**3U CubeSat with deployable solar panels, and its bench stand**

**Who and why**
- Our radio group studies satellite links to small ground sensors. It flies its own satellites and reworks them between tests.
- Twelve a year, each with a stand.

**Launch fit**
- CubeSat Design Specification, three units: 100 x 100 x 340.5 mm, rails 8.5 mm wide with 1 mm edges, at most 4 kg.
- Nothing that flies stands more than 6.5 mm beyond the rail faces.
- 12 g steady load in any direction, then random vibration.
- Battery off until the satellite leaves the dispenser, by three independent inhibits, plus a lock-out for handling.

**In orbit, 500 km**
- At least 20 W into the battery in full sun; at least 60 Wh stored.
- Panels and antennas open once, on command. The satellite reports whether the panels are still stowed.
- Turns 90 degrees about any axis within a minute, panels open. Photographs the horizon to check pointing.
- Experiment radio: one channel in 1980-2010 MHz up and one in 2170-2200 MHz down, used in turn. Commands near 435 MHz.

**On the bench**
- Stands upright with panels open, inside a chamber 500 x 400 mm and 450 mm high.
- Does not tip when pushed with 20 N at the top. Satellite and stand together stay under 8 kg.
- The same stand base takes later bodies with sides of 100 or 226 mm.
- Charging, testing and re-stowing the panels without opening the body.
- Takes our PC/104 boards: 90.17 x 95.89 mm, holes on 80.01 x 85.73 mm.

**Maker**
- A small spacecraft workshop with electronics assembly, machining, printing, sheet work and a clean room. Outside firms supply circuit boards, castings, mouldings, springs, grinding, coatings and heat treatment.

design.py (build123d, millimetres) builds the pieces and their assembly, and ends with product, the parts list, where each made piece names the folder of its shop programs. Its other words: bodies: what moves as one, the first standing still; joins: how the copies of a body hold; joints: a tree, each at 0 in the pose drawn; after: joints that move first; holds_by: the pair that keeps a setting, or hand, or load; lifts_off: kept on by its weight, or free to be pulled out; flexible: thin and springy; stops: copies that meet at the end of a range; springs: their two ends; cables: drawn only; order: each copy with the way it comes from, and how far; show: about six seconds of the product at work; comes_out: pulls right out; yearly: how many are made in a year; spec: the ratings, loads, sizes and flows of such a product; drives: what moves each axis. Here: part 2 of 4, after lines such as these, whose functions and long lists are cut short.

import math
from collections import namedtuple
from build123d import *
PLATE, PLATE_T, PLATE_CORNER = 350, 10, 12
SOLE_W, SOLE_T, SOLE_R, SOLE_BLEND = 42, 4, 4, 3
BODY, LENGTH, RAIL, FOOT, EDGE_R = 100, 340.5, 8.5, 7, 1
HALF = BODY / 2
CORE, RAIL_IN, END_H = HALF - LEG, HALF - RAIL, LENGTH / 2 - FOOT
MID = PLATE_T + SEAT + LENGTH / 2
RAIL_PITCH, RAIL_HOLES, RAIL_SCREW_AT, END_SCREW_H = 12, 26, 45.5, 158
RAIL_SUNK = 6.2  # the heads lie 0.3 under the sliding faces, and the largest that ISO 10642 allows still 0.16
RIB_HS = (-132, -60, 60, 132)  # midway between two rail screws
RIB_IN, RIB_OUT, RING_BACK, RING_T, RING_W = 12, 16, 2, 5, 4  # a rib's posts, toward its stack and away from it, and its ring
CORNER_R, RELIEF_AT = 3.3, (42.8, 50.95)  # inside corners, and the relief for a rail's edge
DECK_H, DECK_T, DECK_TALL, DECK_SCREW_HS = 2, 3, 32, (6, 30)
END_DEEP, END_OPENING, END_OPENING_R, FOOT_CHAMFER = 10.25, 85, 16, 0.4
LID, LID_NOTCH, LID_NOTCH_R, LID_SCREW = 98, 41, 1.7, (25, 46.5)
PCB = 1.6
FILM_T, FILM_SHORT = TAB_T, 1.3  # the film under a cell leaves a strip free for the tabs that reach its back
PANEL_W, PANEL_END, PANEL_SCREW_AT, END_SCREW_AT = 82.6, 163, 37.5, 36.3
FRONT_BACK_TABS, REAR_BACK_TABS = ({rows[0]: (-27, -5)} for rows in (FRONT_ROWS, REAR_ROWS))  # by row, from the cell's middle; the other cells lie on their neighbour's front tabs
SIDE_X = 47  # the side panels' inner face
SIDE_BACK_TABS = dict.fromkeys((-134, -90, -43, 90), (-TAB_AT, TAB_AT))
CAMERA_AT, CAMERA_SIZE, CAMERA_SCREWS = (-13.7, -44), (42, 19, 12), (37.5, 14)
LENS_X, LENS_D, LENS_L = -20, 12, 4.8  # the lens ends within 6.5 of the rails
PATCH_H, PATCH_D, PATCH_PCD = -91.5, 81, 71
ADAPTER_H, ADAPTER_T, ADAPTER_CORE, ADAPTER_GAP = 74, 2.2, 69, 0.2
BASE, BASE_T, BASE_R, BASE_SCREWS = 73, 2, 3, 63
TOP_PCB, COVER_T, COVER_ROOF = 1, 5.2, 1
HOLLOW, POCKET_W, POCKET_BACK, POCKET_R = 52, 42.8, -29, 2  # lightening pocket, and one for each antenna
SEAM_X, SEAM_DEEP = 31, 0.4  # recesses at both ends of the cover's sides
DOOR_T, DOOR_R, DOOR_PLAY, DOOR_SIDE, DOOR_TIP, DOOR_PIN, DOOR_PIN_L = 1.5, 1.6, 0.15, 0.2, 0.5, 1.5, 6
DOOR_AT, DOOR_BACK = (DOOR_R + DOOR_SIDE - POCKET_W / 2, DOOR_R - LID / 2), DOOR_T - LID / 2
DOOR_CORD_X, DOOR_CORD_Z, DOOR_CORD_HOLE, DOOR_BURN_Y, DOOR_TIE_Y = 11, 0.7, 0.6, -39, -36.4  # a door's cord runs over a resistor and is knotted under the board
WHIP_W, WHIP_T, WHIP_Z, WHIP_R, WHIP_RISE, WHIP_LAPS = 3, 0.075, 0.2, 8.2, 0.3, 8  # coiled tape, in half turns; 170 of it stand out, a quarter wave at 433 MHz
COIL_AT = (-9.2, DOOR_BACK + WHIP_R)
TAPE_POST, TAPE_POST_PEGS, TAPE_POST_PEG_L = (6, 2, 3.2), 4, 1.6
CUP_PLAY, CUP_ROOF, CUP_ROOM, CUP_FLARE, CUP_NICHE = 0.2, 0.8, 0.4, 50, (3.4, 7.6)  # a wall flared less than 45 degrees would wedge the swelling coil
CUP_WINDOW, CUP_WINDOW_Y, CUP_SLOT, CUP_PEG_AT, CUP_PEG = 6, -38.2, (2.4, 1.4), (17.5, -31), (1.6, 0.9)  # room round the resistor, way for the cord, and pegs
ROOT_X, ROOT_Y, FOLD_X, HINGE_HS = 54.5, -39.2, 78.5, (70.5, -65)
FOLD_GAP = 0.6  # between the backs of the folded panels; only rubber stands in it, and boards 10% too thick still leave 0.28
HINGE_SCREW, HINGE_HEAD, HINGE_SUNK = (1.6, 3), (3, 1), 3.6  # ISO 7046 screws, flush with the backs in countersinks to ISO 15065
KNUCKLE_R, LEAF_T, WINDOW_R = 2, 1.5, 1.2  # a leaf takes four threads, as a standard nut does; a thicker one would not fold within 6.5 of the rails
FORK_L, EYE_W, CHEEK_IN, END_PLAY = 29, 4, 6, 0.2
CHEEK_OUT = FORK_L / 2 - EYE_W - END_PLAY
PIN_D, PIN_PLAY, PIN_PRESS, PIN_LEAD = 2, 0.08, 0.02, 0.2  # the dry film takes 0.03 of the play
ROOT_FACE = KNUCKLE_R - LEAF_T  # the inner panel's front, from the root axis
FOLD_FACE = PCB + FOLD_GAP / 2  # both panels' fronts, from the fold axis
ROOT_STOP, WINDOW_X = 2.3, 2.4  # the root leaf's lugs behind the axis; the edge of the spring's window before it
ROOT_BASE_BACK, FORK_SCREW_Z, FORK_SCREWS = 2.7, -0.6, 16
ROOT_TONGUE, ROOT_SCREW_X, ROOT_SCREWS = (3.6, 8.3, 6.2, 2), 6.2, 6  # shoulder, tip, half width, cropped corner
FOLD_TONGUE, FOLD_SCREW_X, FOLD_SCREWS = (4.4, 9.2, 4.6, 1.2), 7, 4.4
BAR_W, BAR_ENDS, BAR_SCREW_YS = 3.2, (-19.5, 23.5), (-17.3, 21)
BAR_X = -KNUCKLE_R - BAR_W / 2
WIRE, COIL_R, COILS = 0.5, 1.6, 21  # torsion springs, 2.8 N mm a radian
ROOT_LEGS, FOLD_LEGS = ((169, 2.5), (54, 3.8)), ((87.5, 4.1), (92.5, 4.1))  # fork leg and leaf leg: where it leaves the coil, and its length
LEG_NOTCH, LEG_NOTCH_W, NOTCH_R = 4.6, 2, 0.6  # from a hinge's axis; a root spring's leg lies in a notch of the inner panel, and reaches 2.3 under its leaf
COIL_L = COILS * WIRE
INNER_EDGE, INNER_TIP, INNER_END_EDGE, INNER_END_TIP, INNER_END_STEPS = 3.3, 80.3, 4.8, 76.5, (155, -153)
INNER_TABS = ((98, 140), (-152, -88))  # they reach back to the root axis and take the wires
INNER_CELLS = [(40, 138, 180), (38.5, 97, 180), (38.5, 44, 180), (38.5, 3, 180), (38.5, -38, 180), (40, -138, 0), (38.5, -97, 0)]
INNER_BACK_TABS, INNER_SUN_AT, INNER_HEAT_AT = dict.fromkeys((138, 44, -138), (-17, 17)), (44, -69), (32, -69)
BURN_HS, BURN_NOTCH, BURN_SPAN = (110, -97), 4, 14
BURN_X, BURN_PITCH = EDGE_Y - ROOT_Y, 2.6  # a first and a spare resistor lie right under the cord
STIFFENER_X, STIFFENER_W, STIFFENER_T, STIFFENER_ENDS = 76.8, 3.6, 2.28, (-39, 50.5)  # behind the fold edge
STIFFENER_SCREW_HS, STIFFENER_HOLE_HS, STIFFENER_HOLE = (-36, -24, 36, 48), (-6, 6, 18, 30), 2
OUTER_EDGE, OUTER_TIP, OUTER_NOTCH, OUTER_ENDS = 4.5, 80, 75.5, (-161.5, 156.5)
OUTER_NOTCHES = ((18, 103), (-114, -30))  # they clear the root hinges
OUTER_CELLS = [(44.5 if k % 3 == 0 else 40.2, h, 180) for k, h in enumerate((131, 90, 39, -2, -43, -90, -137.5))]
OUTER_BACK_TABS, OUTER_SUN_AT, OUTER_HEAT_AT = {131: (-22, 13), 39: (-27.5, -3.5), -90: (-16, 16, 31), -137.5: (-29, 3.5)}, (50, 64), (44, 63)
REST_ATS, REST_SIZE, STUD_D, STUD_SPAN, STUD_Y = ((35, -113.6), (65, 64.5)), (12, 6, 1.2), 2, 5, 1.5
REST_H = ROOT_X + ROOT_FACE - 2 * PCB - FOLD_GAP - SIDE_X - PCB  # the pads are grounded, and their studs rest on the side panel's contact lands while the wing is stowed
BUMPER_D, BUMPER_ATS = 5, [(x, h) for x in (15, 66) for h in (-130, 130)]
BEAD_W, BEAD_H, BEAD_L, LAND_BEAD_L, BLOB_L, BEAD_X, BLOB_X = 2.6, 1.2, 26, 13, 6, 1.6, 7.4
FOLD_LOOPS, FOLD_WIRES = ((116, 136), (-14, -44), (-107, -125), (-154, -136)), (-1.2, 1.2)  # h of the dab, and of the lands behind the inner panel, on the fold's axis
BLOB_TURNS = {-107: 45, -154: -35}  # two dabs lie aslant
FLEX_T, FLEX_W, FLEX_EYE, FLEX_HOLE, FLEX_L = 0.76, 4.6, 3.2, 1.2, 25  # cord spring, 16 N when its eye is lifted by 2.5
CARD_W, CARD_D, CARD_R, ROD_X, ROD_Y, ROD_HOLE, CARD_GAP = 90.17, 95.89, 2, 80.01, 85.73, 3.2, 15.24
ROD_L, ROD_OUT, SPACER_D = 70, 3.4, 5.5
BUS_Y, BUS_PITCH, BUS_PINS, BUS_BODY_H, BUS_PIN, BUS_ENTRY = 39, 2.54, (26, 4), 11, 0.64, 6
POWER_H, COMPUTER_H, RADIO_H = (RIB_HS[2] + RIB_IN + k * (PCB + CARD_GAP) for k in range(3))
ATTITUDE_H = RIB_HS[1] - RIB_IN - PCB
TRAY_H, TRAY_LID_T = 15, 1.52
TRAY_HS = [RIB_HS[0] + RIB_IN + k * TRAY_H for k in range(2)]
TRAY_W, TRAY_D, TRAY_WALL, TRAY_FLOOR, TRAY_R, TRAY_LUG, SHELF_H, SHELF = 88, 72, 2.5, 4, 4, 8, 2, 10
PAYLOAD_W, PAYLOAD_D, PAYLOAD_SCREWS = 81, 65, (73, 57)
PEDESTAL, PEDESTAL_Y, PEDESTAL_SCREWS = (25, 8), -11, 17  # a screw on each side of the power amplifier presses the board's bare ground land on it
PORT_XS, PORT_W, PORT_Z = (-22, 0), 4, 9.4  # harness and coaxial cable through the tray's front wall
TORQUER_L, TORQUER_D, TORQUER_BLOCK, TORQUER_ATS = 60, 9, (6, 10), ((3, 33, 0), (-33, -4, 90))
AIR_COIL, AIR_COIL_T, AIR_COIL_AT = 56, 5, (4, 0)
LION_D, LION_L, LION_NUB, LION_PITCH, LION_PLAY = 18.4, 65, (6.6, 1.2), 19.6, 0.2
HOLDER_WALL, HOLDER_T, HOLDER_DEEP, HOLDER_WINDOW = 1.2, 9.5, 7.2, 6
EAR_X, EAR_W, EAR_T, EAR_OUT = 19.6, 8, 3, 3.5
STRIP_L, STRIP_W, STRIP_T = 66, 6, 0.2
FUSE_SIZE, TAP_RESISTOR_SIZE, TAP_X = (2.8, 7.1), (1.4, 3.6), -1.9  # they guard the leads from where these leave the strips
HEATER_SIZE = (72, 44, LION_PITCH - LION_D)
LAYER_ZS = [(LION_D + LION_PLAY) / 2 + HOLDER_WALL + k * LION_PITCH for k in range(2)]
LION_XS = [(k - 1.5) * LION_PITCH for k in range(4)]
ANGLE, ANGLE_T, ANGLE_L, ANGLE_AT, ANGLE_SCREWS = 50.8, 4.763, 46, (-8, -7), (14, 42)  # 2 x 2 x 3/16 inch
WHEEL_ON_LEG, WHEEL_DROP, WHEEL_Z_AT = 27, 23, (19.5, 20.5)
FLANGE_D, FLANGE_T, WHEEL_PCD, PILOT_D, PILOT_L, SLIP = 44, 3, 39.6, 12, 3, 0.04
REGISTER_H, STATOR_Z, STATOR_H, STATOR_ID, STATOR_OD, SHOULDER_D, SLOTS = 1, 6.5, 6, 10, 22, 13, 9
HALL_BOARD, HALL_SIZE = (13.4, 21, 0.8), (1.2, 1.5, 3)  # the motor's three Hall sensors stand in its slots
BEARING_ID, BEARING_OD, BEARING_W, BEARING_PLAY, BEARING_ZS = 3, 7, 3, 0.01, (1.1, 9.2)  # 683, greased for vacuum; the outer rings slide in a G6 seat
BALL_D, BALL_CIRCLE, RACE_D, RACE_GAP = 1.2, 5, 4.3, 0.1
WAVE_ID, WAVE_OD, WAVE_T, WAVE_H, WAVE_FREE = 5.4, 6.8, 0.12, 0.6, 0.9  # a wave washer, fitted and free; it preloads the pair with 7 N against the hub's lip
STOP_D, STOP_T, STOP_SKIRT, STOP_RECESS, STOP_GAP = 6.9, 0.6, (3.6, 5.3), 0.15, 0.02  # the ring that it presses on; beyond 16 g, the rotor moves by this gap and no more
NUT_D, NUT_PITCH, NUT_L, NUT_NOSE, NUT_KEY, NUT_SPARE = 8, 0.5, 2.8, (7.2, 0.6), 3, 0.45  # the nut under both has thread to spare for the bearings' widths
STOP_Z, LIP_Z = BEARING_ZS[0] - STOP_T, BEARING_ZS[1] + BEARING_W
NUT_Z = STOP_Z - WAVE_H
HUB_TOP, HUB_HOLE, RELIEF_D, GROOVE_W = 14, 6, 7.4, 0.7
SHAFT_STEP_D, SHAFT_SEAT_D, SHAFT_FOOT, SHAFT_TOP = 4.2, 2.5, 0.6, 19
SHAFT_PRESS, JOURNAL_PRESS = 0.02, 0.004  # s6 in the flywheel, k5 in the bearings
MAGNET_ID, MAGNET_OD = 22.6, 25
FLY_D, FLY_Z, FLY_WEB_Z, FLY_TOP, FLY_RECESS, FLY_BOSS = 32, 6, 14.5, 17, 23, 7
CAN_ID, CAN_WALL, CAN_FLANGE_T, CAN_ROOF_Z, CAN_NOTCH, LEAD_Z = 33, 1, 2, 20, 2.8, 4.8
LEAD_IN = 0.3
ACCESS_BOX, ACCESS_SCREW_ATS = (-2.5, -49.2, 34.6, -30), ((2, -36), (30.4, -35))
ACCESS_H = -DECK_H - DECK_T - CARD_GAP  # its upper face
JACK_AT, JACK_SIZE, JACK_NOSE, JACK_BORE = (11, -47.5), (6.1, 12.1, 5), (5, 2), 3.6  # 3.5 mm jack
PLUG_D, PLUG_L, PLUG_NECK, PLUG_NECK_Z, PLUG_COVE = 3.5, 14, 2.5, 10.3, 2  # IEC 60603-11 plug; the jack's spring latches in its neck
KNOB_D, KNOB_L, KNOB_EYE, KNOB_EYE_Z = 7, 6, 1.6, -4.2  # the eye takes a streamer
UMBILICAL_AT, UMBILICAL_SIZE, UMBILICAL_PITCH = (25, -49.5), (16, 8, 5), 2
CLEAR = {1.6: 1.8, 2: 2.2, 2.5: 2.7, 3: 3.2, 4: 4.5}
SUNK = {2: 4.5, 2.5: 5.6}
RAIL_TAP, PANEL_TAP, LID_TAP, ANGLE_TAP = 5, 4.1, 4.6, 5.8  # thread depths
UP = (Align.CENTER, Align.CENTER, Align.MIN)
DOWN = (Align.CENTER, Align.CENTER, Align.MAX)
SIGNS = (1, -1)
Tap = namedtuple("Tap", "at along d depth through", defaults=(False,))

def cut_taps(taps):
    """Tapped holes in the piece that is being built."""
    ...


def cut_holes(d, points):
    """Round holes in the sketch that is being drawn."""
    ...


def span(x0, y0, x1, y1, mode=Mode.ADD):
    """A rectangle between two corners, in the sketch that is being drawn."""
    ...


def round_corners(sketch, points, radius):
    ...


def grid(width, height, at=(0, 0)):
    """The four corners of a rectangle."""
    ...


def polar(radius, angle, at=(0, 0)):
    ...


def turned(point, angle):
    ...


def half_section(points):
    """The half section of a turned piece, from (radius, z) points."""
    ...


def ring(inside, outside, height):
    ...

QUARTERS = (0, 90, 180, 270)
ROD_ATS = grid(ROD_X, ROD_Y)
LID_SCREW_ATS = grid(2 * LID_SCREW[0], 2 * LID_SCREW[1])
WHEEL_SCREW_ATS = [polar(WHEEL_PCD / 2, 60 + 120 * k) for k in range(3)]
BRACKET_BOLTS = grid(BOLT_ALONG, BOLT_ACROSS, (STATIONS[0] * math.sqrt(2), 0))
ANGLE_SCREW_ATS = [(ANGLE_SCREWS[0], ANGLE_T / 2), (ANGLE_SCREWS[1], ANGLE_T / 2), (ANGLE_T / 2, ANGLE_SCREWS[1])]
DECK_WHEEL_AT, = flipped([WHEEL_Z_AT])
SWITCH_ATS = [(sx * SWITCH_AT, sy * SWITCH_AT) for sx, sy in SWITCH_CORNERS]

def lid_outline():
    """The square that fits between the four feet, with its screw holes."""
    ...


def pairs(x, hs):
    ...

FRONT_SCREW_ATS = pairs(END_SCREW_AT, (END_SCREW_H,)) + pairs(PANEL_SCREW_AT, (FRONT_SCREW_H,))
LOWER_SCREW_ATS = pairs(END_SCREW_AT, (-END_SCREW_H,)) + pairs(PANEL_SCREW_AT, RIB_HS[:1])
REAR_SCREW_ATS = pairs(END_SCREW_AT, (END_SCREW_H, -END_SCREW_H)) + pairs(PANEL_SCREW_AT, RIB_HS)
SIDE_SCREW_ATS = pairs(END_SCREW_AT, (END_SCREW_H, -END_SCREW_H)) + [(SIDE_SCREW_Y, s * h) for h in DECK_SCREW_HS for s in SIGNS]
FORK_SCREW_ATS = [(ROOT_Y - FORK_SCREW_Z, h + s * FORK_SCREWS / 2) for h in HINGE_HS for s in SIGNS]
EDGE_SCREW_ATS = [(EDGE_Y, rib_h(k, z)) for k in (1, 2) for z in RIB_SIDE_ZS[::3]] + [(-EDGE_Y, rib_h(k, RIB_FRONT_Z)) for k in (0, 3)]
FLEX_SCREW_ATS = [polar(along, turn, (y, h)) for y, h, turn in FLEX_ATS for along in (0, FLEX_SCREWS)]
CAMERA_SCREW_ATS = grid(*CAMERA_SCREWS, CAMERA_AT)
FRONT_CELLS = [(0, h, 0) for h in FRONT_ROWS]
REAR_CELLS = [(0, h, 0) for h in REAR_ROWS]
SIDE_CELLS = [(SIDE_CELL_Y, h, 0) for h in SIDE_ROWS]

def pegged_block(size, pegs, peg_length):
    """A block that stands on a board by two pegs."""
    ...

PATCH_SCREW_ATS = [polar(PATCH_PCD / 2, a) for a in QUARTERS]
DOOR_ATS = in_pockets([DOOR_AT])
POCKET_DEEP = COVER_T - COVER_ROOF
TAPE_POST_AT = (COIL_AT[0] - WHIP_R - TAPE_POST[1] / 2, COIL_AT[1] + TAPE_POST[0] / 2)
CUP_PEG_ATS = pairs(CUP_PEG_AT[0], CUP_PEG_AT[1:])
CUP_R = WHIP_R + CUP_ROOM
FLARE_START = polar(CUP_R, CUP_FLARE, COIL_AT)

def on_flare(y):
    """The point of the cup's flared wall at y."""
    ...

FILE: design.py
def make_top_cover():
    with BuildSketch() as side:
        span(-POCKET_W / 2, -HALF, POCKET_W / 2, POCKET_BACK)
        round_corners(side, pairs(POCKET_W / 2, (POCKET_BACK,)), POCKET_R)
        for s in SIGNS:
            with Locations((s * (SEAM_X + RAIL_IN + WINDOW_R) / 2, SEAM_DEEP - LID / 2 - POCKET_R)):
                RectangleRounded(RAIL_IN + WINDOW_R - SEAM_X, 2 * POCKET_R, WINDOW_R)
    with BuildPart() as cover:
        extrude(lid_outline(), amount=COVER_T)
        with BuildSketch():
            RectangleRounded(HOLLOW, HOLLOW, 2 * CORNER_R)
            with PolarLocations(0, 4):
                add(side.sketch)
        extrude(amount=POCKET_DEEP, mode=Mode.SUBTRACT)
        with Locations(*DOOR_ATS):
            Hole(DOOR_PIN / 2 + 0.025)
        with Locations(*[(x, y, COVER_T) for x, y in LID_SCREW_ATS]):
            CounterSinkHole(CLEAR[2] / 2, SUNK[2] / 2, counter_sink_angle=90)
    return cover.part


def make_antenna_cup():
    """It lines a pocket, so that the tape touches no metal but its post, and opens toward the door like a funnel.."""
    half, back, lip, knuckle = POCKET_W / 2 - CUP_PLAY, POCKET_BACK - CUP_PLAY, DOOR_BACK + CUP_PLAY, DOOR_AT[1] + DOOR_R + CUP_ROOM
    wall = COIL_AT[0] - CUP_R
    with BuildPart() as cup:
        with BuildSketch() as plan:
            Polygon((-half, back), (-half, knuckle), (wall, knuckle), (wall + knuckle - lip, lip), on_flare(lip), on_flare(-LID / 2), (half, -LID / 2), (half, back), align=None)
            round_corners(plan, pairs(half, (back,)), POCKET_R)
            with Locations((DOOR_CORD_X, CUP_WINDOW_Y)):
                RectangleRounded(CUP_WINDOW, CUP_WINDOW, DOOR_R, mode=Mode.SUBTRACT)
        extrude(amount=POCKET_DEEP)
        with BuildSketch():
            with Locations(COIL_AT):
                Circle(CUP_R)
            Polygon((wall, COIL_AT[1]), (wall, -HALF), on_flare(-HALF), FLARE_START, align=None)
            with Locations(TAPE_POST_AT):
                RectangleRounded(*CUP_NICHE, WINDOW_R)
        extrude(amount=POCKET_DEEP - CUP_ROOF, mode=Mode.SUBTRACT)
        with BuildSketch():
            span(DOOR_CORD_X - CUP_SLOT[0] / 2, DOOR_BACK, DOOR_CORD_X + CUP_SLOT[0] / 2, CUP_WINDOW_Y)
        extrude(amount=CUP_SLOT[1], mode=Mode.SUBTRACT)
        with Locations(*CUP_PEG_ATS):
            Cylinder(CUP_PEG[0] / 2, CUP_PEG[1], align=DOWN)
    return cup.part


DOOR_H, DOOR_CORD = POCKET_DEEP - 2 * DOOR_PLAY, DOOR_CORD_X - DOOR_AT[0]
DOOR_BEVEL = [(x - DOOR_AT[0], y - DOOR_AT[1]) for x, y in map(on_flare, (DOOR_TIP - LID / 2, DOOR_BACK))]  # it shuts on the flared wall
DOOR_L = DOOR_BEVEL[0][0]


def make_door():
    with BuildPart() as door:
        with BuildSketch() as plan:
            Circle(DOOR_R)
            Polygon((0, -DOOR_R), (DOOR_L, -DOOR_R), *DOOR_BEVEL, (0, DOOR_T - DOOR_R), align=None)
            fillet(plan.vertices().sort_by_distance((DOOR_R, 0))[0], WINDOW_R)
            cut_holes(DOOR_PIN + 0.1, [(0, 0)])
        extrude(amount=DOOR_H)
        with Locations(Location((DOOR_CORD, 0, DOOR_CORD_Z), (90, 0, 0))):
            Hole(DOOR_CORD_HOLE / 2)
    return door.part


def make_tape_post():
    """Soldered through the board."""
    return pegged_block(TAPE_POST, TAPE_POST_PEGS, TAPE_POST_PEG_L)


def make_whip():
    """Rolled up from its tip, in half turns about two centres: the root is the outermost turn, so the coil leans on the door and rolls out.."""
    def edge(offset):
        Line((offset - WHIP_R, TAPE_POST[0]), (offset - WHIP_R, 0))
        for k in range(WHIP_LAPS):
            CenterArc(((k % 2) * WHIP_RISE, 0), WHIP_R - k * WHIP_RISE - offset, 180 * (1 - k % 2), 180)
    with BuildPart() as whip:
        with BuildSketch():
            with BuildLine():
                edge(0)
                edge(WHIP_T)
                for x, y in ((-WHIP_R, TAPE_POST[0]), (WHIP_LAPS * WHIP_RISE - WHIP_R, 0)):
                    Line((x, y), (x + WHIP_T, y))
            make_face()
        extrude(amount=WHIP_W, dir=(0, 0, 1))
    return whip.part


# ---- Wings

INNER_SCREW_ATS = ([(ROOT_SCREW_X, h + s * ROOT_SCREWS / 2) for h in HINGE_HS for s in SIGNS],
                   [(FOLD_X + BAR_X, h + y) for h in HINGE_HS for y in BAR_SCREW_YS],
                   [(STIFFENER_X, h) for h in STIFFENER_SCREW_HS])  # root leaves, fold forks, stiffener
BLOB_ATS = [(BLOB_X, h, BLOB_TURNS.get(h, 0)) for h, _ in FOLD_LOOPS]
INNER_HINGE_ATS = INNER_SCREW_ATS[0] + INNER_SCREW_ATS[1]
INNER_SPARE_ATS = [(STIFFENER_X, h) for h in STIFFENER_HOLE_HS]
OUTER_SCREW_ATS = [(FOLD_SCREW_X, h + s * FOLD_SCREWS / 2) for h in HINGE_HS for s in SIGNS]


def in_blob(h, x, y):
    """A point of the dab at h, on the outer panel."""
    dx, dy = turned((x, y), BLOB_TURNS.get(h, 0))
    return BLOB_X + dx, h + dy


def sink_from_behind(points):
    """Countersinks for the hinges' screws, in the back of the panel that is being built."""
    with Locations(*[Plane((x, y, 0), z_dir=(0, 0, -1)) for x, y in points]):
        CounterSinkHole(CLEAR[1.6] / 2, HINGE_SUNK / 2, depth=PCB, counter_sink_angle=90)


def make_inner_panel():
    with BuildPart() as panel:
        with BuildSketch() as plan:
            span(INNER_END_EDGE, -PANEL_END, INNER_END_TIP, PANEL_END)
            span(INNER_END_EDGE, INNER_END_STEPS[1], INNER_TIP, INNER_END_STEPS[0])
            span(INNER_EDGE, INNER_TABS[1][0], INNER_END_TIP, INNER_TABS[0][1])
            for low, high in INNER_TABS:
                span(0, low, INNER_EDGE, high)
            for h in HINGE_HS:  # for the fold hinge's knuckles and spring
                with Locations((FOLD_X - LEG_NOTCH + BODY / 2, h)):
                    RectangleRounded(BODY, FORK_L + 2 * END_PLAY + 0.4, NOTCH_R, mode=Mode.SUBTRACT)
            with Locations(*[(0, h + COIL_L / 2) for h in HINGE_HS]):  # for the root springs' legs
                RectangleRounded(2 * LEG_NOTCH, LEG_NOTCH_W, NOTCH_R, mode=Mode.SUBTRACT)
            with Locations(*[(INNER_TIP, h + s * BURN_SPAN / 2) for h in BURN_HS for s in SIGNS]):  # the cord lies in these, over its resistor
                RectangleRounded(2 * BURN_NOTCH, BURN_NOTCH, 1, mode=Mode.SUBTRACT)
            round_corners(plan, [(INNER_END_TIP, h) for h in INNER_END_STEPS] + [(INNER_END_EDGE, INNER_TABS[0][1]), (INNER_END_EDGE, INNER_TABS[1][0]),
                                 (INNER_EDGE, INNER_TABS[0][0]), (INNER_EDGE, INNER_TABS[1][1])], 1)
            cut_holes(CLEAR[1.6], sum(INNER_SCREW_ATS, []))
            cut_holes(STIFFENER_HOLE, INNER_SPARE_ATS)
        extrude(amount=PCB)
        sink_from_behind(INNER_HINGE_ATS)
    return panel.part


def make_outer_panel():
    with BuildPart() as panel:
        with BuildSketch():
            span(OUTER_EDGE, OUTER_ENDS[0], OUTER_TIP, OUTER_ENDS[1])
            for low, high in OUTER_NOTCHES:
                with Locations((OUTER_TIP, (low + high) / 2)):
                    RectangleRounded(2 * (OUTER_TIP - OUTER_NOTCH), high - low, 1, mode=Mode.SUBTRACT)
            cut_holes(CLEAR[1.6], OUTER_SCREW_ATS)
        extrude(amount=PCB)
        sink_from_behind(OUTER_SCREW_ATS)
    return panel.part


def make_stiffener():
    with BuildPart() as bar:
        with BuildSketch():
            span(-STIFFENER_W / 2, STIFFENER_ENDS[0], STIFFENER_W / 2, STIFFENER_ENDS[1])
            cut_holes(1.6, [(0, h) for h in STIFFENER_SCREW_HS])
            cut_holes(STIFFENER_HOLE, [(0, h) for h in STIFFENER_HOLE_HS])
        extrude(amount=STIFFENER_T)
    return bar.part


def add_knuckles(face, inner, outer):
    """Two round-ended lugs about the y axis, hanging from z = face, with the pin's bore."""
    for y in (outer, -inner):
        with BuildSketch(Plane.XZ.offset(-y)) as lug:
            Circle(KNUCKLE_R)
            span(-KNUCKLE_R, 0, KNUCKLE_R, face)
            span(-KNUCKLE_R, face, KNUCKLE_R, face + KNUCKLE_R, Mode.SUBTRACT)
        extrude(lug.sketch, amount=outer - inner)
    Cylinder(PIN_D / 2, FORK_L, rotation=(90, 0, 0), mode=Mode.SUBTRACT)


def leaf(face, stop, tongue, screw_x, screws):
    """A plate on the panel's front, with two cheeks; its edge at x = -stop meets the fork when the wing is open."""
    shoulder, tip, half, crop = tongue
    with BuildPart() as part:
        with BuildSketch(Plane.XY.offset(face)) as plan:
            side = [(WINDOW_X, CHEEK_IN), (-stop, CHEEK_IN), (-stop, CHEEK_OUT), (KNUCKLE_R, CHEEK_OUT), (shoulder, CHEEK_OUT - shoulder + KNUCKLE_R),
                    (shoulder, half), (tip - crop, half), (tip, half - crop)]
            Polygon(*[(x, -y) for x, y in side], *side[::-1], align=None)
            round_corners(plan, [(x, s * y) for x, y in (side[0], side[5]) for s in SIGNS], WINDOW_R)
            cut_holes(1.6, [(screw_x, s * screws / 2) for s in SIGNS])
        extrude(amount=LEAF_T, dir=(0, 0, 1))
        add_knuckles(face, CHEEK_IN, CHEEK_OUT)
    return part.part


def make_root_leaf():
    return leaf(ROOT_FACE, ROOT_STOP, ROOT_TONGUE, ROOT_SCREW_X, ROOT_SCREWS)


def make_fold_leaf():
    return leaf(FOLD_FACE, KNUCKLE_R, FOLD_TONGUE, FOLD_SCREW_X, FOLD_SCREWS)


FORK_RISE = ROOT_X - SIDE_X - PCB  # from the side panel to the pin


def make_root_fork():
    """z looks into the side panel, x to the front."""
    with BuildPart() as fork:
        with BuildSketch(Plane.XY.offset(ROOT_STOP)):
            span(-ROOT_BASE_BACK, -FORK_L / 2, KNUCKLE_R, FORK_L / 2)
            cut_holes(2, [(FORK_SCREW_Z, s * FORK_SCREWS / 2) for s in SIGNS])
        extrude(amount=FORK_RISE - ROOT_STOP)
        add_knuckles(ROOT_STOP, FORK_L / 2 - EYE_W, FORK_L / 2)
    return fork.part


def make_fold_fork():
    with BuildPart() as fork:
        with BuildSketch(Plane.XY.offset(FOLD_FACE)) as plan:
            span(-KNUCKLE_R - BAR_W, BAR_ENDS[0], -KNUCKLE_R, BAR_ENDS[1])
            for s in SIGNS:
                span(-KNUCKLE_R, s * (FORK_L / 2 - EYE_W), KNUCKLE_R, s * FORK_L / 2)
            round_corners(plan, [(-KNUCKLE_R, s * FORK_L / 2) for s in SIGNS], WINDOW_R)
            cut_holes(2 * WINDOW_R, [(-KNUCKLE_R, s * (FORK_L / 2 - EYE_W - WINDOW_R)) for s in SIGNS])  # relief for the leaf's corner
            cut_holes(1.6, [(BAR_X, y) for y in BAR_SCREW_YS])
        extrude(amount=LEAF_T)
        add_knuckles(FOLD_FACE, FORK_L / 2 - EYE_W, FORK_L / 2)
    return fork.part


PIN_R, PIN_SEAT_R, PIN_STEP = (PIN_D - PIN_PLAY) / 2, (PIN_D + PIN_PRESS) / 2, FORK_L / 2 - EYE_W + PIN_LEAD
PIN_PROFILE = [(PIN_R - PIN_LEAD, -FORK_L / 2), (PIN_R, 2 * PIN_LEAD - FORK_L / 2), (PIN_R, PIN_STEP), (PIN_SEAT_R, PIN_STEP + 2 * PIN_LEAD),
               (PIN_SEAT_R, FORK_L / 2 - PIN_LEAD), (PIN_SEAT_R - PIN_LEAD, FORK_L / 2)]


def make_hinge_pin():
    """Its last end is pressed into one eye of the fork, and the leaf runs on its PTFE film.
    Countersunk screws centre the hinges of a line on their panel, and the root forks lie against one straightedge while theirs are tightened."""
    with BuildPart() as pin:
        revolve(half_section([(0, -FORK_L / 2), *PIN_PROFILE, (0, FORK_L / 2)]), Axis.Z)
    return pin.part


def spring_legs(legs):
    """Root and tip of the fork's leg and of the leaf's leg, about the z axis. Folding winds the coil tighter."""
    return [((*polar(COIL_R, angle), s * COIL_L / 2), (*polar(length, angle + s * 90, polar(COIL_R, angle)), s * COIL_L / 2)) for (angle, length), s in zip(legs, SIGNS)]


def torsion_spring(legs):
    with BuildPart() as spring:
        Cylinder(COIL_R + WIRE / 2, COIL_L + WIRE)
        Cylinder(COIL_R - WIRE / 2, COIL_L + WIRE, mode=Mode.SUBTRACT)
        for root, tip in spring_legs(legs):
            way = Vector(tip) - Vector(root)
            with Locations(Plane(root, z_dir=way)):
                Cylinder(WIRE / 2 - 0.01, way.length, align=UP)
    return spring.part


def make_root_spring():
    return torsion_spring(ROOT_LEGS)


def make_fold_spring():
    return torsion_spring(FOLD_LEGS)


STUD_ATS = pairs(STUD_SPAN / 2, (STUD_Y,))

def make_rest_pad():
    with BuildPart() as pad:
        Box(*REST_SIZE, align=UP)
        with Locations(*STUD_ATS):
            Cylinder(STUD_D / 2, REST_H, align=UP)
    return pad.part


def make_bumper():
    with BuildPart() as bumper:
        Cone(BUMPER_D / 2 - 0.4, BUMPER_D / 2, FOLD_GAP, align=DOWN)
    return bumper.part


def staking(length):
    """A bead of epoxy over the wires' solder joints."""
    with BuildPart() as bead:
        with BuildSketch():
            SlotOverall(length, BEAD_W, rotation=90)
        extrude(amount=BEAD_H)
        fillet(bead.edges().group_by(Axis.Z)[-1], BEAD_H / 2)
    return bead.part


def make_root_staking():
    return staking(BEAD_L)


def make_land_staking():
    return staking(LAND_BEAD_L)


def make_fold_staking():
    return staking(BLOB_L)


# ---- Board stacks

def card(holes=()):
    with BuildPart() as board:
        with BuildSketch():
            RectangleRounded(CARD_W, CARD_D, CARD_R)
            cut_holes(ROD_HOLE, ROD_ATS)
            if holes:
                cut_holes(CLEAR[2.5], holes)
        extrude(amount=PCB)
    return board.part


def make_power_board():
    return card()


def make_computer_board():
    return card()


def make_radio_board():
    return card()


TORQUER_SPAN = TORQUER_L - TORQUER_BLOCK[0]
TORQUER_SCREW_ATS = [polar(s * TORQUER_SPAN / 2, angle, (x, y)) for x, y, angle in TORQUER_ATS for s in SIGNS]
TORQUER_TAPS = [Tap((s * TORQUER_SPAN / 2, 0, 0), (0, 0, 1), 2.5, PANEL_TAP) for s in SIGNS]


def make_attitude_board():
    return card(TORQUER_SCREW_ATS)


def bus_pins(side):
    with BuildSketch() as pins:
        with GridLocations(BUS_PITCH, BUS_PITCH, *BUS_PINS):
            Rectangle(side, side)
    return pins.sketch


def make_stack_socket():
    """The PC/104 bus, on top of a board."""
    with BuildPart() as socket:
        Box(BUS_PINS[0] * BUS_PITCH, BUS_PINS[1] * BUS_PITCH, BUS_BODY_H, align=UP)
        extrude(Pos(0, 0, BUS_BODY_H) * bus_pins(BUS_PIN + 0.1), amount=-BUS_ENTRY - 1, mode=Mode.SUBTRACT)
    return socket.part


def make_stack_header():
    """It hangs under the next board. The tails in the boards are left out."""
    with BuildPart() as header:
        Box(BUS_PINS[0] * BUS_PITCH, BUS_PINS[1] * BUS_PITCH, BUS_PITCH, align=DOWN)
        extrude(bus_pins(BUS_PIN), amount=BUS_BODY_H - CARD_GAP - BUS_ENTRY)
    return header.part


def make_spacer():
    return ring(ROD_HOLE, SPACER_D, CARD_GAP)


def tray_outline():
    with BuildSketch() as plan:
        Rectangle(TRAY_W, TRAY_D)
        with GridLocations(TRAY_W - TRAY_LUG, 1, 2, 1):
            RectangleRounded(TRAY_LUG, ROD_Y + TRAY_LUG, TRAY_LUG / 2 - 1)
        round_corners(plan, grid(TRAY_W - 2 * TRAY_LUG, TRAY_D), CORNER_R)
        cut_holes(ROD_HOLE, ROD_ATS)
    return plan.sketch


PEDESTAL_SCREW_ATS = [(s * PEDESTAL_SCREWS / 2, PEDESTAL_Y) for s in SIGNS]
PAYLOAD_SCREW_ATS = [*grid(*PAYLOAD_SCREWS), *PEDESTAL_SCREW_ATS]
PAYLOAD_Z = TRAY_FLOOR + SHELF_H


def make_payload_tray():
    room = (TRAY_W - 2 * TRAY_WALL, TRAY_D - 2 * TRAY_WALL)
    with BuildPart() as tray:
        extrude(tray_outline(), amount=TRAY_H)
        with BuildSketch(Plane.XY.offset(PAYLOAD_Z)):
            RectangleRounded(*room, TRAY_R)
        extrude(amount=TRAY_H, mode=Mode.SUBTRACT)
        with BuildSketch(Plane.XY.offset(TRAY_FLOOR)):  # leaves a shelf in each corner, and a pedestal that cools the amplifier
            RectangleRounded(room[0], room[1] - 2 * SHELF, TRAY_R)
            RectangleRounded(room[0] - 2 * SHELF, room[1], TRAY_R)
            with Locations((0, PEDESTAL_Y)):
                SlotOverall(*PEDESTAL, mode=Mode.SUBTRACT)
        extrude(amount=SHELF_H, mode=Mode.SUBTRACT)
        with Locations(*[(x, (TRAY_WALL - TRAY_D) / 2, PORT_Z - PORT_W / 2) for x in PORT_XS]):
            Box(PORT_W, 2 * TRAY_WALL, TRAY_H, align=UP, mode=Mode.SUBTRACT)
        with Locations(*PAYLOAD_SCREW_ATS):
            Hole(2.5 / 2)
    return tray.part


def make_payload_lid():
    with BuildPart() as lid:
        extrude(tray_outline(), amount=TRAY_LID_T)
    return lid.part


def make_payload_board():
    with BuildPart() as board:
        with BuildSketch():
            RectangleRounded(PAYLOAD_W, PAYLOAD_D, TRAY_R)
            cut_holes(CLEAR[2.5], PAYLOAD_SCREW_ATS)
        extrude(amount=PCB)
    return board.part


def make_torque_rod():
    length, side = TORQUER_BLOCK
    with BuildPart() as rod:
        with Locations((0, 0, side / 2)):
            Cylinder(TORQUER_D / 2, TORQUER_SPAN, rotation=(0, 90, 0))
        with GridLocations(TORQUER_SPAN, 1, 2, 1):
            Box(length, side, side, align=UP)
        cut_taps(TORQUER_TAPS)
    return rod.part


def make_air_coil():
    with BuildPart() as coil:
        with BuildSketch():
            RectangleRounded(AIR_COIL, AIR_COIL, 2 * AIR_COIL_T)
            RectangleRounded(AIR_COIL - 2 * AIR_COIL_T, AIR_COIL - 2 * AIR_COIL_T, AIR_COIL_T, mode=Mode.SUBTRACT)
        extrude(amount=-AIR_COIL_T)
    return coil.part


# ---- Battery

def make_battery_cell():
    with BuildPart() as cell:
        Cylinder(LION_D / 2, LION_L - LION_NUB[1], align=UP)
        chamfer(cell.edges().filter_by(GeomType.CIRCLE), 0.4)
        Cylinder(LION_NUB[0] / 2, LION_L, align=UP)
    return cell.part


def make_cell_holder():
    """Its back lies on y = 0; the cells come from +y."""
    bore = LION_D + LION_PLAY
    width, height = 3 * LION_PITCH + bore + 2 * HOLDER_WALL, sum(LAYER_ZS)
    with BuildPart() as holder:
        Box(width, HOLDER_T, height, align=(Align.CENTER, Align.MIN, Align.MIN))
        fillet(holder.edges().filter_by(Axis.Y).group_by(Axis.Z)[-1], LAYER_ZS[0] - 1)
        with BuildSketch(Plane.XZ.offset(-HOLDER_T)):
            with Locations(*[(x, z) for x in LION_XS for z in LAYER_ZS]):
                Circle(bore / 2)
            with Locations(*[(0, z) for z in LAYER_ZS]):  # way for the nickel strips
                Rectangle(STRIP_L, STRIP_W + 1)
        extrude(amount=HOLDER_DEEP, mode=Mode.SUBTRACT)
        with BuildSketch(Plane.XZ):
            with Locations(*[(0, z) for z in LAYER_ZS]):
                Circle(HOLDER_WINDOW / 2)
        extrude(amount=-HOLDER_T, mode=Mode.SUBTRACT)
        with BuildSketch():
            for x in (-EAR_X, EAR_X):
                span(x - EAR_W / 2, -EAR_OUT, x + EAR_W / 2, 0)
                with Locations((x, -EAR_OUT)):
                    Ellipse(EAR_W / 2, EAR_OUT)
            cut_holes(CLEAR[2.5], pairs(EAR_X, (-EAR_OUT,)))
        extrude(amount=EAR_T)
    return holder.part


def make_nickel_strip():
    with BuildPart() as strip:
        Box(STRIP_L, STRIP_T, STRIP_W)
    return strip.part


def cartridge(d, length):
    with BuildPart() as part:
        Cylinder(d / 2, length, align=UP)
        fillet(part.edges().filter_by(GeomType.CIRCLE), d / 10)
    return part.part


def make_pack_fuse():
    return cartridge(*FUSE_SIZE)


def make_tap_resistor():
    return cartridge(*TAP_RESISTOR_SIZE)


def make_heater():
    with BuildPart() as heater:
        Box(*HEATER_SIZE)
    return heater.part


# ---- Reaction wheels

ANGLE_TAPS = [Tap((x, y, 0), (0, 0, -1), 2.5, ANGLE_TAP) for x, y in ANGLE_SCREW_ATS]
WHEEL_SEATS = {"x": Plane((0, WHEEL_ON_LEG, -WHEEL_DROP), x_dir=(0, 0, -1), z_dir=(-1, 0, 0)),
               "y": Plane((WHEEL_ON_LEG, 0, -WHEEL_DROP), x_dir=(0, 0, -1), z_dir=(0, -1, 0))}
ANGLE_WHEEL_TAPS = [Tap(tuple(seat.from_local_coords(p)), tuple(-seat.z_dir), 2, ANGLE_T, True) for seat in WHEEL_SEATS.values() for p in WHEEL_SCREW_ATS]


def make_wheel_bracket():
    with BuildPart() as bracket:
        with BuildSketch():
            span(0, 0, ANGLE, ANGLE_T)
            span(0, 0, ANGLE_T, ANGLE)
        extrude(amount=-ANGLE_L)
        with Locations(*WHEEL_SEATS.values()):
            Cylinder(PILOT_D / 2, ANGLE_T, align=DOWN, mode=Mode.SUBTRACT)
        cut_taps(ANGLE_TAPS + ANGLE_WHEEL_TAPS)
    return bracket.part


HUB_FRONT = [((STATOR_ID - SLIP) / 2 - LEAD_IN, HUB_TOP), ((STATOR_ID - SLIP) / 2, HUB_TOP - LEAD_IN), ((STATOR_ID - SLIP) / 2, STATOR_Z), (SHOULDER_D / 2, STATOR_Z),
             (SHOULDER_D / 2, FLANGE_T + REGISTER_H), ((CAN_ID - SLIP) / 2 - LEAD_IN, FLANGE_T + REGISTER_H), ((CAN_ID - SLIP) / 2, FLANGE_T + REGISTER_H - LEAD_IN),
             ((CAN_ID - SLIP) / 2, FLANGE_T), (FLANGE_D / 2, FLANGE_T)]
HUB_BACK = [((PILOT_D - SLIP) / 2 - LEAD_IN, -PILOT_L), ((PILOT_D - SLIP) / 2, LEAD_IN - PILOT_L), ((PILOT_D - SLIP) / 2, 0), (FLANGE_D / 2, 0)]
HUB_SEAT_R = (BEARING_OD + BEARING_PLAY) / 2
NUT_CORE_R, HUB_THREAD_Z = (NUT_D - NUT_PITCH) / 2, NUT_Z - NUT_NOSE[1] + NUT_SPARE
HUB_BORE = [(NUT_CORE_R, -PILOT_L), (NUT_CORE_R, STOP_Z + 0.1), (HUB_SEAT_R, STOP_Z + 0.1 + LEAD_IN), (HUB_SEAT_R, LIP_Z), (HUB_HOLE / 2, LIP_Z), (HUB_HOLE / 2, HUB_TOP)]


def make_wheel_hub():
    """The bearings go in from behind, up to a lip that touches only the outer ring."""
    with BuildPart() as hub:
        revolve(half_section([*HUB_BACK, *HUB_FRONT[::-1], *HUB_BORE[::-1]]), Axis.Z)
        with Locations((0, 0, LIP_Z)):  # the reamer's run-out
            Cylinder(RELIEF_D / 2, GROOVE_W, align=DOWN, mode=Mode.SUBTRACT)
        with Locations((0, 0, HUB_THREAD_Z)):
            Cylinder(NUT_D / 2, HUB_THREAD_Z + PILOT_L, align=DOWN, mode=Mode.SUBTRACT)
        with Locations(*WHEEL_SCREW_ATS):
            Hole(CLEAR[2] / 2)
    return hub.part


CAN_TOP = CAN_ROOF_Z + CAN_WALL
CAN_OUTSIDE = [(CAN_ID / 2 + CAN_WALL - LEAD_IN, CAN_TOP), (CAN_ID / 2 + CAN_WALL, CAN_TOP - LEAD_IN), (CAN_ID / 2 + CAN_WALL, FLANGE_T + CAN_FLANGE_T),
               (FLANGE_D / 2, FLANGE_T + CAN_FLANGE_T)]
CAN_BORE = [(CAN_ID / 2 + LEAD_IN, FLANGE_T), (CAN_ID / 2, FLANGE_T + LEAD_IN), (CAN_ID / 2, CAN_ROOF_Z)]


def make_wheel_can():
    with BuildPart() as can:
        revolve(half_section([(FLANGE_D / 2, FLANGE_T), *CAN_OUTSIDE[::-1], (0, CAN_TOP), (0, CAN_ROOF_Z), *CAN_BORE[::-1]]), Axis.Z)
        with Locations(*WHEEL_SCREW_ATS):
            Hole(CLEAR[2] / 2)
        with Locations((0, 0, FLANGE_T)):  # lets the leads and the air out
            Box(FLANGE_D, CAN_NOTCH, CAN_NOTCH, align=(Align.MIN, Align.CENTER, Align.MIN), mode=Mode.SUBTRACT)
    return can.part


SEAT_R, JOURNAL_R = (SHAFT_SEAT_D + SHAFT_PRESS) / 2, (BEARING_ID + JOURNAL_PRESS) / 2
SHAFT_PROFILE = [(SEAT_R - PIN_LEAD, SHAFT_TOP), (SEAT_R, SHAFT_TOP - LEAD_IN), (SEAT_R, FLY_WEB_Z), (JOURNAL_R, FLY_WEB_Z), (JOURNAL_R, BEARING_ZS[1]),
                 (SHAFT_STEP_D / 2, BEARING_ZS[1]), (SHAFT_STEP_D / 2, BEARING_ZS[0] + BEARING_W), (JOURNAL_R, BEARING_ZS[0] + BEARING_W),
                 (JOURNAL_R, SHAFT_FOOT + LEAD_IN), (JOURNAL_R - PIN_LEAD, SHAFT_FOOT)]


def make_wheel_shaft():
    with BuildPart() as shaft:
        revolve(half_section([(0, SHAFT_FOOT), *SHAFT_PROFILE[::-1], (0, SHAFT_TOP)]), Axis.Z)
    return shaft.part


FLY_OUTSIDE = [(FLY_BOSS / 2, SHAFT_TOP), (FLY_BOSS / 2, FLY_TOP), (FLY_D / 2 - LEAD_IN, FLY_TOP), (FLY_D / 2, FLY_TOP - LEAD_IN)]
FLY_BORE = [(MAGNET_OD / 2 + LEAD_IN, FLY_Z), (MAGNET_OD / 2, FLY_Z + LEAD_IN), (MAGNET_OD / 2, STATOR_Z + STATOR_H), (FLY_RECESS / 2, STATOR_Z + STATOR_H), (FLY_RECESS / 2, FLY_WEB_Z)]


def make_flywheel():
    with BuildPart() as wheel:
        revolve(half_section([(FLY_D / 2, FLY_Z), *FLY_OUTSIDE[::-1], (0, SHAFT_TOP), (0, FLY_WEB_Z), *FLY_BORE[::-1]]), Axis.Z)
        Hole(SHAFT_SEAT_D / 2)
    return wheel.part


def make_stator():
    """Nine wound teeth, with the Hall sensors' board and the leads' terminal underneath."""
    with BuildPart() as stator:
        with BuildSketch():
            Circle(STATOR_OD / 2)
            with PolarLocations(STATOR_OD / 2, SLOTS, start_angle=180 / SLOTS):
                SlotOverall(7, 1.4, mode=Mode.SUBTRACT)
            Circle(STATOR_ID / 2, mode=Mode.SUBTRACT)
        extrude(amount=STATOR_H)
        with BuildSketch():
            Circle(HALL_BOARD[1] / 2)
            Circle(HALL_BOARD[0] / 2, mode=Mode.SUBTRACT)
        extrude(amount=-HALL_BOARD[2])
        with PolarLocations((HALL_BOARD[1] - HALL_SIZE[0]) / 2, 3, start_angle=180 / SLOTS):
            Box(*HALL_SIZE, align=UP)
        with Locations((STATOR_OD / 2 - 2.5, 0)):
            Box(2, 3, STATOR_Z - LEAD_Z + 0.6, align=DOWN)
    return stator.part


def make_magnet_ring():
    return ring(MAGNET_ID, MAGNET_OD - SLIP, STATOR_H)


def make_bearing_inner():
    with BuildPart() as inner:
        add(ring(BEARING_ID, RACE_D, BEARING_W))
        with Locations((0, 0, BEARING_W / 2)):
            Torus(BALL_CIRCLE / 2, (BALL_D + RACE_GAP) / 2, mode=Mode.SUBTRACT)
    return inner.part


def make_bearing_outer():
    """With its shields, and its balls as one bead."""
    with BuildPart() as outer:
        add(ring(RACE_D + RACE_GAP, BEARING_OD, BEARING_W))
        with Locations((0, 0, BEARING_W / 2)):
            Torus(BALL_CIRCLE / 2, BALL_D / 2)
    return outer.part


def make_wave_washer():
    """Three waves, at its free height, about its middle plane."""
    def rim(d):
        wave = (WAVE_FREE - WAVE_T) / 2
        return Edge.make_spline([(*polar(d / 2, a), wave * math.cos(math.radians(3 * a)) - WAVE_T / 2) for a in range(0, 360, 10)], periodic=True)
    with BuildPart() as washer:
        extrude(Face.make_surface_from_curves(rim(WAVE_ID), rim(WAVE_OD)), amount=WAVE_T, dir=(0, 0, 1))
    return washer.part


STOP_OUTSIDE = [(STOP_SKIRT[1] / 2, NUT_Z + STOP_GAP), (STOP_SKIRT[1] / 2, STOP_Z), (STOP_D / 2, STOP_Z), (STOP_D / 2, BEARING_ZS[0])]
STOP_BORE = [(HUB_HOLE / 2, BEARING_ZS[0]), (HUB_HOLE / 2, BEARING_ZS[0] - STOP_RECESS), (STOP_SKIRT[0] / 2, BEARING_ZS[0] - STOP_RECESS), (STOP_SKIRT[0] / 2, NUT_Z + STOP_GAP)]


def make_stop_ring():
    """Its rim bears on the lower outer ring. Its skirt centres the wave washer, sets that washer's height, and lands on the nut in launch."""
    with BuildPart() as stop:
        revolve(half_section([*STOP_OUTSIDE, *STOP_BORE]), Axis.Z)
    return stop.part


NUT_THREAD_Z = NUT_Z - NUT_NOSE[1]
NUT_PROFILE = [(NUT_NOSE[0] / 2, NUT_Z), (NUT_NOSE[0] / 2, NUT_THREAD_Z + LEAD_IN), (NUT_D / 2, NUT_THREAD_Z), (NUT_D / 2, NUT_Z - NUT_L)]


def make_wheel_nut():
    """It is screwed in until the stop ring is solid, turned back by 15 degrees, and locked with thread compound.
    An anvil through its socket backs the shaft while the flywheel is pressed on."""
    with BuildPart() as nut:
        revolve(half_section([(0, NUT_Z), *NUT_PROFILE, (0, NUT_Z - NUT_L)]), Axis.Z)
        with BuildSketch(Plane.XY.offset(NUT_Z)):
            RegularPolygon(NUT_KEY / 2, 6, major_radius=False)
        extrude(amount=-NUT_L, mode=Mode.SUBTRACT)
    return nut.part


# ---- Access board, safety pin

def make_access_board():
    with BuildPart() as board:
        with BuildSketch() as plan:
            span(*ACCESS_BOX)
            fillet(plan.vertices(), 1)
            cut_holes(CLEAR[3], ACCESS_SCREW_ATS)
        extrude(amount=PCB)
    return board.part


def make_jack():
    width, length, height = JACK_SIZE
    with BuildPart() as jack:
        Box(width, length, height, align=(Align.CENTER, Align.MIN, Align.MIN))
        with Locations(Location((0, -JACK_NOSE[1], height / 2), (-90, 0, 0))):
            Cylinder(JACK_NOSE[0] / 2 - 0.05, JACK_NOSE[1], align=UP)
            Cylinder(JACK_BORE / 2, PLUG_L + 0.5, align=UP, mode=Mode.SUBTRACT)
    return jack.part


SAFETY_PROFILE = [(PLUG_D / 2 - 1, PLUG_L), (PLUG_D / 2, PLUG_L - 1.5), (PLUG_D / 2, 0), (KNOB_D / 2, 0), (KNOB_D / 2, -KNOB_L)]


def make_safety_pin():
    """Remove before flight: it holds the jack's contact open, and so the battery off."""
    with BuildPart() as pin:
        revolve(half_section([(0, -KNOB_L), *SAFETY_PROFILE[::-1], (0, PLUG_L)]), Axis.Z)
        with Locations((0, 0, PLUG_NECK_Z)):
            Torus(PLUG_NECK / 2 + PLUG_COVE, PLUG_COVE, mode=Mode.SUBTRACT)
        with Locations(Location((0, 0, KNOB_EYE_Z), (90, 0, 0))):
            Hole(KNOB_EYE / 2)
    return pin.part


def make_umbilical():
    width, length, height = UMBILICAL_SIZE
    with BuildPart() as socket:
        Box(width, length, height, align=(Align.CENTER, Align.MIN, Align.MIN))
        with BuildSketch(Plane.XZ):
            with Locations((0, height / 2)):
                with GridLocations(UMBILICAL_PITCH, UMBILICAL_PITCH, 6, 2):
                    Circle(0.65)
        extrude(amount=-length / 2, mode=Mode.SUBTRACT)
    return socket.part


# ---- Standard fasteners: head diameter, head height, key

CAP_HEADS = {2: (3.8, 2, 1.5), 2.5: (4.5, 2.5, 2), 3: (5.5, 3, 2.5), 4: (7, 4, 3)}
WAFER_HEADS = {1.6: (2.8, 0.5), 2: (3.5, 0.6), 2.5: (4.5, 0.7)}
WAFERS = {"Wafer screw": (1.6, 3.5), "Fork screw": (2, 4), "Low head screw": (2, 5), "Side screw": (2.5, 5)}
NUTS = {3: (5.5, 2.4)}


def screw(d, length, head, top, key=None):
    """head: its half section from the shank's edge to its top. Without a key it has a cross recess."""
    tip = 0.12 * d
    with BuildPart() as part:
        revolve(half_section([(0, -length), (d / 2 - tip, -length), (d / 2, tip - length), *head, (0, top)]), Axis.Z)
        with BuildSketch(Plane.XY.offset(top)):
            if key:
                RegularPolygon(key / 2, 6, major_radius=False)
            else:
                Rectangle(d, d / 4)
                Rectangle(d / 4, d)
        extrude(amount=-0.55 * (top - head[0][1]), mode=Mode.SUBTRACT)
    return part.part


def make_cap_screw(d, length):
    across, high, key = CAP_HEADS[d]
    return screw(d, length, [(d / 2, 0), (across / 2, 0), (across / 2, 0.9 * high), (across / 2 - 0.1 * high, high)], high, key)


def make_countersunk_screw(d, length):
    return screw(d, length, [(d / 2, (d - SUNK[d]) / 2), (SUNK[d] / 2, 0)], 0, 0.6 * d)


def make_hinge_screw():
    (d, length), (across, high) = HINGE_SCREW, HINGE_HEAD
    return screw(d, length, [(d / 2, -high), (across / 2, (across - d) / 2 - high), (across / 2, 0)], 0)


def make_button_screw(length):
    return screw(2.5, length, [(1.25, 0), (2.35, 0), (2.35, 0.25), (2, 0.75), (1.5, 1.15), (0.95, 1.4)], 1.4, 1.5)


def make_pan_screw(length):
    return screw(2, length, [(1, 0), (2, 0), (2, 0.7), (1.7, 1.25), (1.2, 1.6)], 1.6)


def make_wafer_screw(d, length):
    across, high = WAFER_HEADS[d]
    return screw(d, length, [(d / 2, 0), (across / 2, 0), (across / 2, 0.7 * high), (across / 2 - 0.4 * high, high)], high)


def make_nut(d):
    across, high = NUTS[d]
    with BuildPart() as nut:
        with BuildSketch():
            RegularPolygon(across / 2, 6, major_radius=False)
            Circle(d / 2, mode=Mode.SUBTRACT)
        extrude(amount=high)
    return nut.part


def make_rod():
    with BuildPart() as rod:
        Cylinder(1.5, ROD_L, align=DOWN)
        chamfer(rod.edges().group_by(Axis.Z)[0], 0.35)
    return rod.part


def make_door_pin():
    with BuildPart() as pin:
        Cylinder(DOOR_PIN / 2, DOOR_PIN_L, align=UP)
        chamfer(pin.edges().filter_by(GeomType.CIRCLE), 0.15)
    return pin.part


# ---- Where everything goes

SAT = Pos(0, 0, MID)
OVER = Rot(0, 180, 0)
FACING = Rot(90, 0, 0)  # z to the front, y up
SIDES = [SAT, SAT * OVER]  # right, left
FRONT = SAT * Pos(0, -HALF, 0) * FACING
REAR = SAT * Rot(0, 0, 180) * Pos(0, -HALF, 0) * FACING
FLANKS = [side * Rot(0, 0, 90) * Pos(0, -SIDE_X, 0) * FACING for side in SIDES]
ROOTS = [side * Pos(ROOT_X, ROOT_Y, 0) * FACING for side in SIDES]
INNERS = [root * Pos(0, 0, ROOT_FACE - PCB) for root in ROOTS]
FOLDS = [inner * Pos(FOLD_X, 0, -FOLD_GAP / 2) for inner in INNERS]
OUTERS = [fold * Pos(0, 0, FOLD_GAP / 2) for fold in FOLDS]
ROOT_HINGES = [root * Pos(0, h, 0) for root in ROOTS for h in HINGE_HS]
FOLD_HINGES = [fold * Pos(0, h, 0) for fold in FOLDS for h in HINGE_HS]
ON_PIN = Rot(90, 0, 0)  # for what is built about z: x outward, y to the front
RAILS = [SAT * over * Rot(0, 0, turn) * Pos(-HALF, -HALF, 0) for turn in (0, -90) for over in (Pos(), OVER)]
RIBS = [SAT * Pos(0, 0, h) * (Pos() if k % 2 else OVER) for k, h in enumerate(RIB_HS)]
TOP, BOTTOM = (side * Pos(0, 0, END_H) for side in SIDES)
BATTERY_DECK, ATTITUDE_DECK = (side * Pos(0, 0, DECK_H) for side in SIDES)
BATTERY = BATTERY_DECK * Pos(0, 0, DECK_T)
ANGLE_PLACE = SAT * Pos(*ANGLE_AT, -DECK_H - DECK_T)
WHEELS = [ANGLE_PLACE * WHEEL_SEATS["x"].location, ANGLE_PLACE * WHEEL_SEATS["y"].location, ATTITUDE_DECK * Pos(*DECK_WHEEL_AT, DECK_T) * Rot(0, 0, 90)]
ACCESS = SAT * Pos(0, 0, ACCESS_H - PCB)
ATTITUDE = SAT * Pos(0, 0, ATTITUDE_H)
CARDS = [SAT * Pos(0, 0, h) for h in (POWER_H, COMPUTER_H, RADIO_H)]
TRAYS = [SAT * Pos(0, 0, h) for h in TRAY_HS]
CAP = FRONT * Pos(LENS_X, CAMERA_AT[1], PCB)
ADAPTER = FRONT * Pos(0, PATCH_H, 0)
PATCH = ADAPTER * Pos(0, 0, ADAPTER_T + BASE_T)
COVER = TOP * Pos(0, 0, TOP_PCB)
ANTENNA_BOARD = COVER * OVER
POCKETS = [COVER * Rot(0, 0, a) for a in QUARTERS]
BRACKETS = [Pos(0, 0, PLATE_T) * Rot(0, 0, a - 135) for a in QUARTERS]
SWITCHES = [BOTTOM * Pos(x, y, -END_DEEP) * OVER for x, y in SWITCH_ATS]
JACK = ACCESS * Pos(*JACK_AT, PCB)
SAFETY_PIN = JACK * Pos(0, -JACK_NOSE[1], JACK_SIZE[2] / 2) * Rot(-90, 0, 0)
STACKS = {"payload stack": (RIB_HS[0] - RIB_OUT, TRAY_HS[1] + TRAY_H + TRAY_LID_T), "avionics stack": (RIB_HS[2] - RIB_OUT, RADIO_H + PCB)}  # foot and head
PACK_END = LION_L / 2 + STRIP_T
RAIL_SCREW_HS = sorted([*(h + s * RAIL_PITCH / 2 for h in RIB_HS for s in SIGNS), *(s * h for h in (*DECK_SCREW_HS, END_SCREW_H) for s in SIGNS)])


def on_face(frame, points, z, over=False):
    """Places at points of a frame's plane z; over: driven from behind."""
    return [frame * Pos(x, y, z) * (OVER if over else Pos()) for x, y in points]


def laid(frame, ats):
    """Places on a board's face, from x, y and a turn."""
    return [frame * Pos(x, y, PCB) * Rot(0, 0, turn) for x, y, turn in ats]


def rail_screws(rail):
    """At the three corners that carry a separation switch, the lowest hole stays empty."""
    places = on_face(rail * FACING, [(HALF - RAIL_SCREW_AT, h) for h in RAIL_SCREW_HS], (SUNK[2.5] - RAIL_SUNK) / 2)
    return [p for p in places if all((p.position - switch.position).length > RAIL for switch in SWITCHES)]


SOLAR = {f"{panel}-{k + 1}": (frame, cells, tabs) for panel, frames, cells, tabs in (
    ("Front panel", [FRONT], FRONT_CELLS, FRONT_BACK_TABS), ("Rear panel", [REAR], REAR_CELLS, REAR_BACK_TABS), ("Side panel", FLANKS, SIDE_CELLS, SIDE_BACK_TABS),
    ("Inner panel", INNERS, INNER_CELLS, INNER_BACK_TABS), ("Outer panel", OUTERS, OUTER_CELLS, OUTER_BACK_TABS)) for k, frame in enumerate(frames)}
CELL_PLACES = {panel: laid(frame * Pos(0, 0, FILM_T), cells) for panel, (frame, cells, _) in SOLAR.items()}


def each(host, places):
    return {f"{host}-{k + 1}": some for k, some in enumerate(places)}


# The small pieces, by what they sit on
PLACES = {
    "Solar cell": CELL_PLACES,
    "Cell tabs": CELL_PLACES,
    "Cell film": CELL_PLACES,
    "Back tab": {panel: laid(frame * Pos(0, 0, FILM_T), [(x + dx, h, turn) for x, h, turn in cells for dx in tabs.get(h, ())]) for panel, (frame, cells, tabs) in SOLAR.items()},
    "Photodiode": {**each("Inner panel", [on_face(p, [INNER_SUN_AT], PCB) for p in INNERS]), **each("Outer panel", [on_face(p, [OUTER_SUN_AT], PCB) for p in OUTERS])},
    "Thermistor": {**each("Inner panel", [on_face(p, [INNER_HEAT_AT], PCB) for p in INNERS]), **each("Outer panel", [on_face(p, [OUTER_HEAT_AT], PCB) for p in OUTERS])},
    "Burn resistor": each("Inner panel", [on_face(p, [(BURN_X, h + s * BURN_PITCH / 2) for h in BURN_HS for s in SIGNS], PCB) for p in INNERS]),
    "Stand screw": each("Stand bracket", [on_face(b, BRACKET_BOLTS, SOLE_T) for b in BRACKETS]),
    "Rail screw": each("Rail", [rail_screws(rail) for rail in RAILS]),

    "Button screw": {"Front panel-1": on_face(FRONT, FRONT_SCREW_ATS, PCB), "Lower panel-1": on_face(FRONT, LOWER_SCREW_ATS, PCB), "Rear panel-1": on_face(REAR, REAR_SCREW_ATS, PCB),
                     **each("Payload board", [on_face(t, PAYLOAD_SCREW_ATS, PAYLOAD_Z + PCB) for t in TRAYS]),
                     "Attitude board-1": on_face(ATTITUDE, TORQUER_SCREW_ATS, 0, True)},
    "Hinge screw": {**each("Root leaf", [on_face(p, INNER_SCREW_ATS[0][k:k + 2], 0, True) for p in INNERS for k in (0, 2)]),
                    **each("Fold fork", [on_face(p, INNER_SCREW_ATS[1][k:k + 2], 0, True) for p in INNERS for k in (0, 2)]),
                    **each("Fold leaf", [on_face(p, OUTER_SCREW_ATS[k:k + 2], 0, True) for p in OUTERS for k in (0, 2)])},
    "Wafer screw": {**each("Stiffener", [on_face(p, INNER_SCREW_ATS[2], PCB) for p in INNERS]), "Camera-1": on_face(FRONT, CAMERA_SCREW_ATS, PCB), "Patch-1": on_face(PATCH, PATCH_SCREW_ATS, PCB)},
    "Fork screw": each("Side panel", [on_face(f, FORK_SCREW_ATS, 0, True) for f in FLANKS]),
    "Side screw": each("Side panel", [on_face(f, SIDE_SCREW_ATS, PCB) for f in FLANKS]),
    "Low head screw": each("Side panel", [on_face(f, EDGE_SCREW_ATS, PCB) + on_face(f, FLEX_SCREW_ATS, PCB + FLEX_T) for f in FLANKS]),
    "Wheel screw": each("Wheel can", [on_face(w, WHEEL_SCREW_ATS, FLANGE_T + CAN_FLANGE_T) for w in WHEELS]),
    "Stack rod": {stack: on_face(SAT, ROD_ATS, foot - ROD_OUT + ROD_L) for stack, (foot, _) in STACKS.items()},
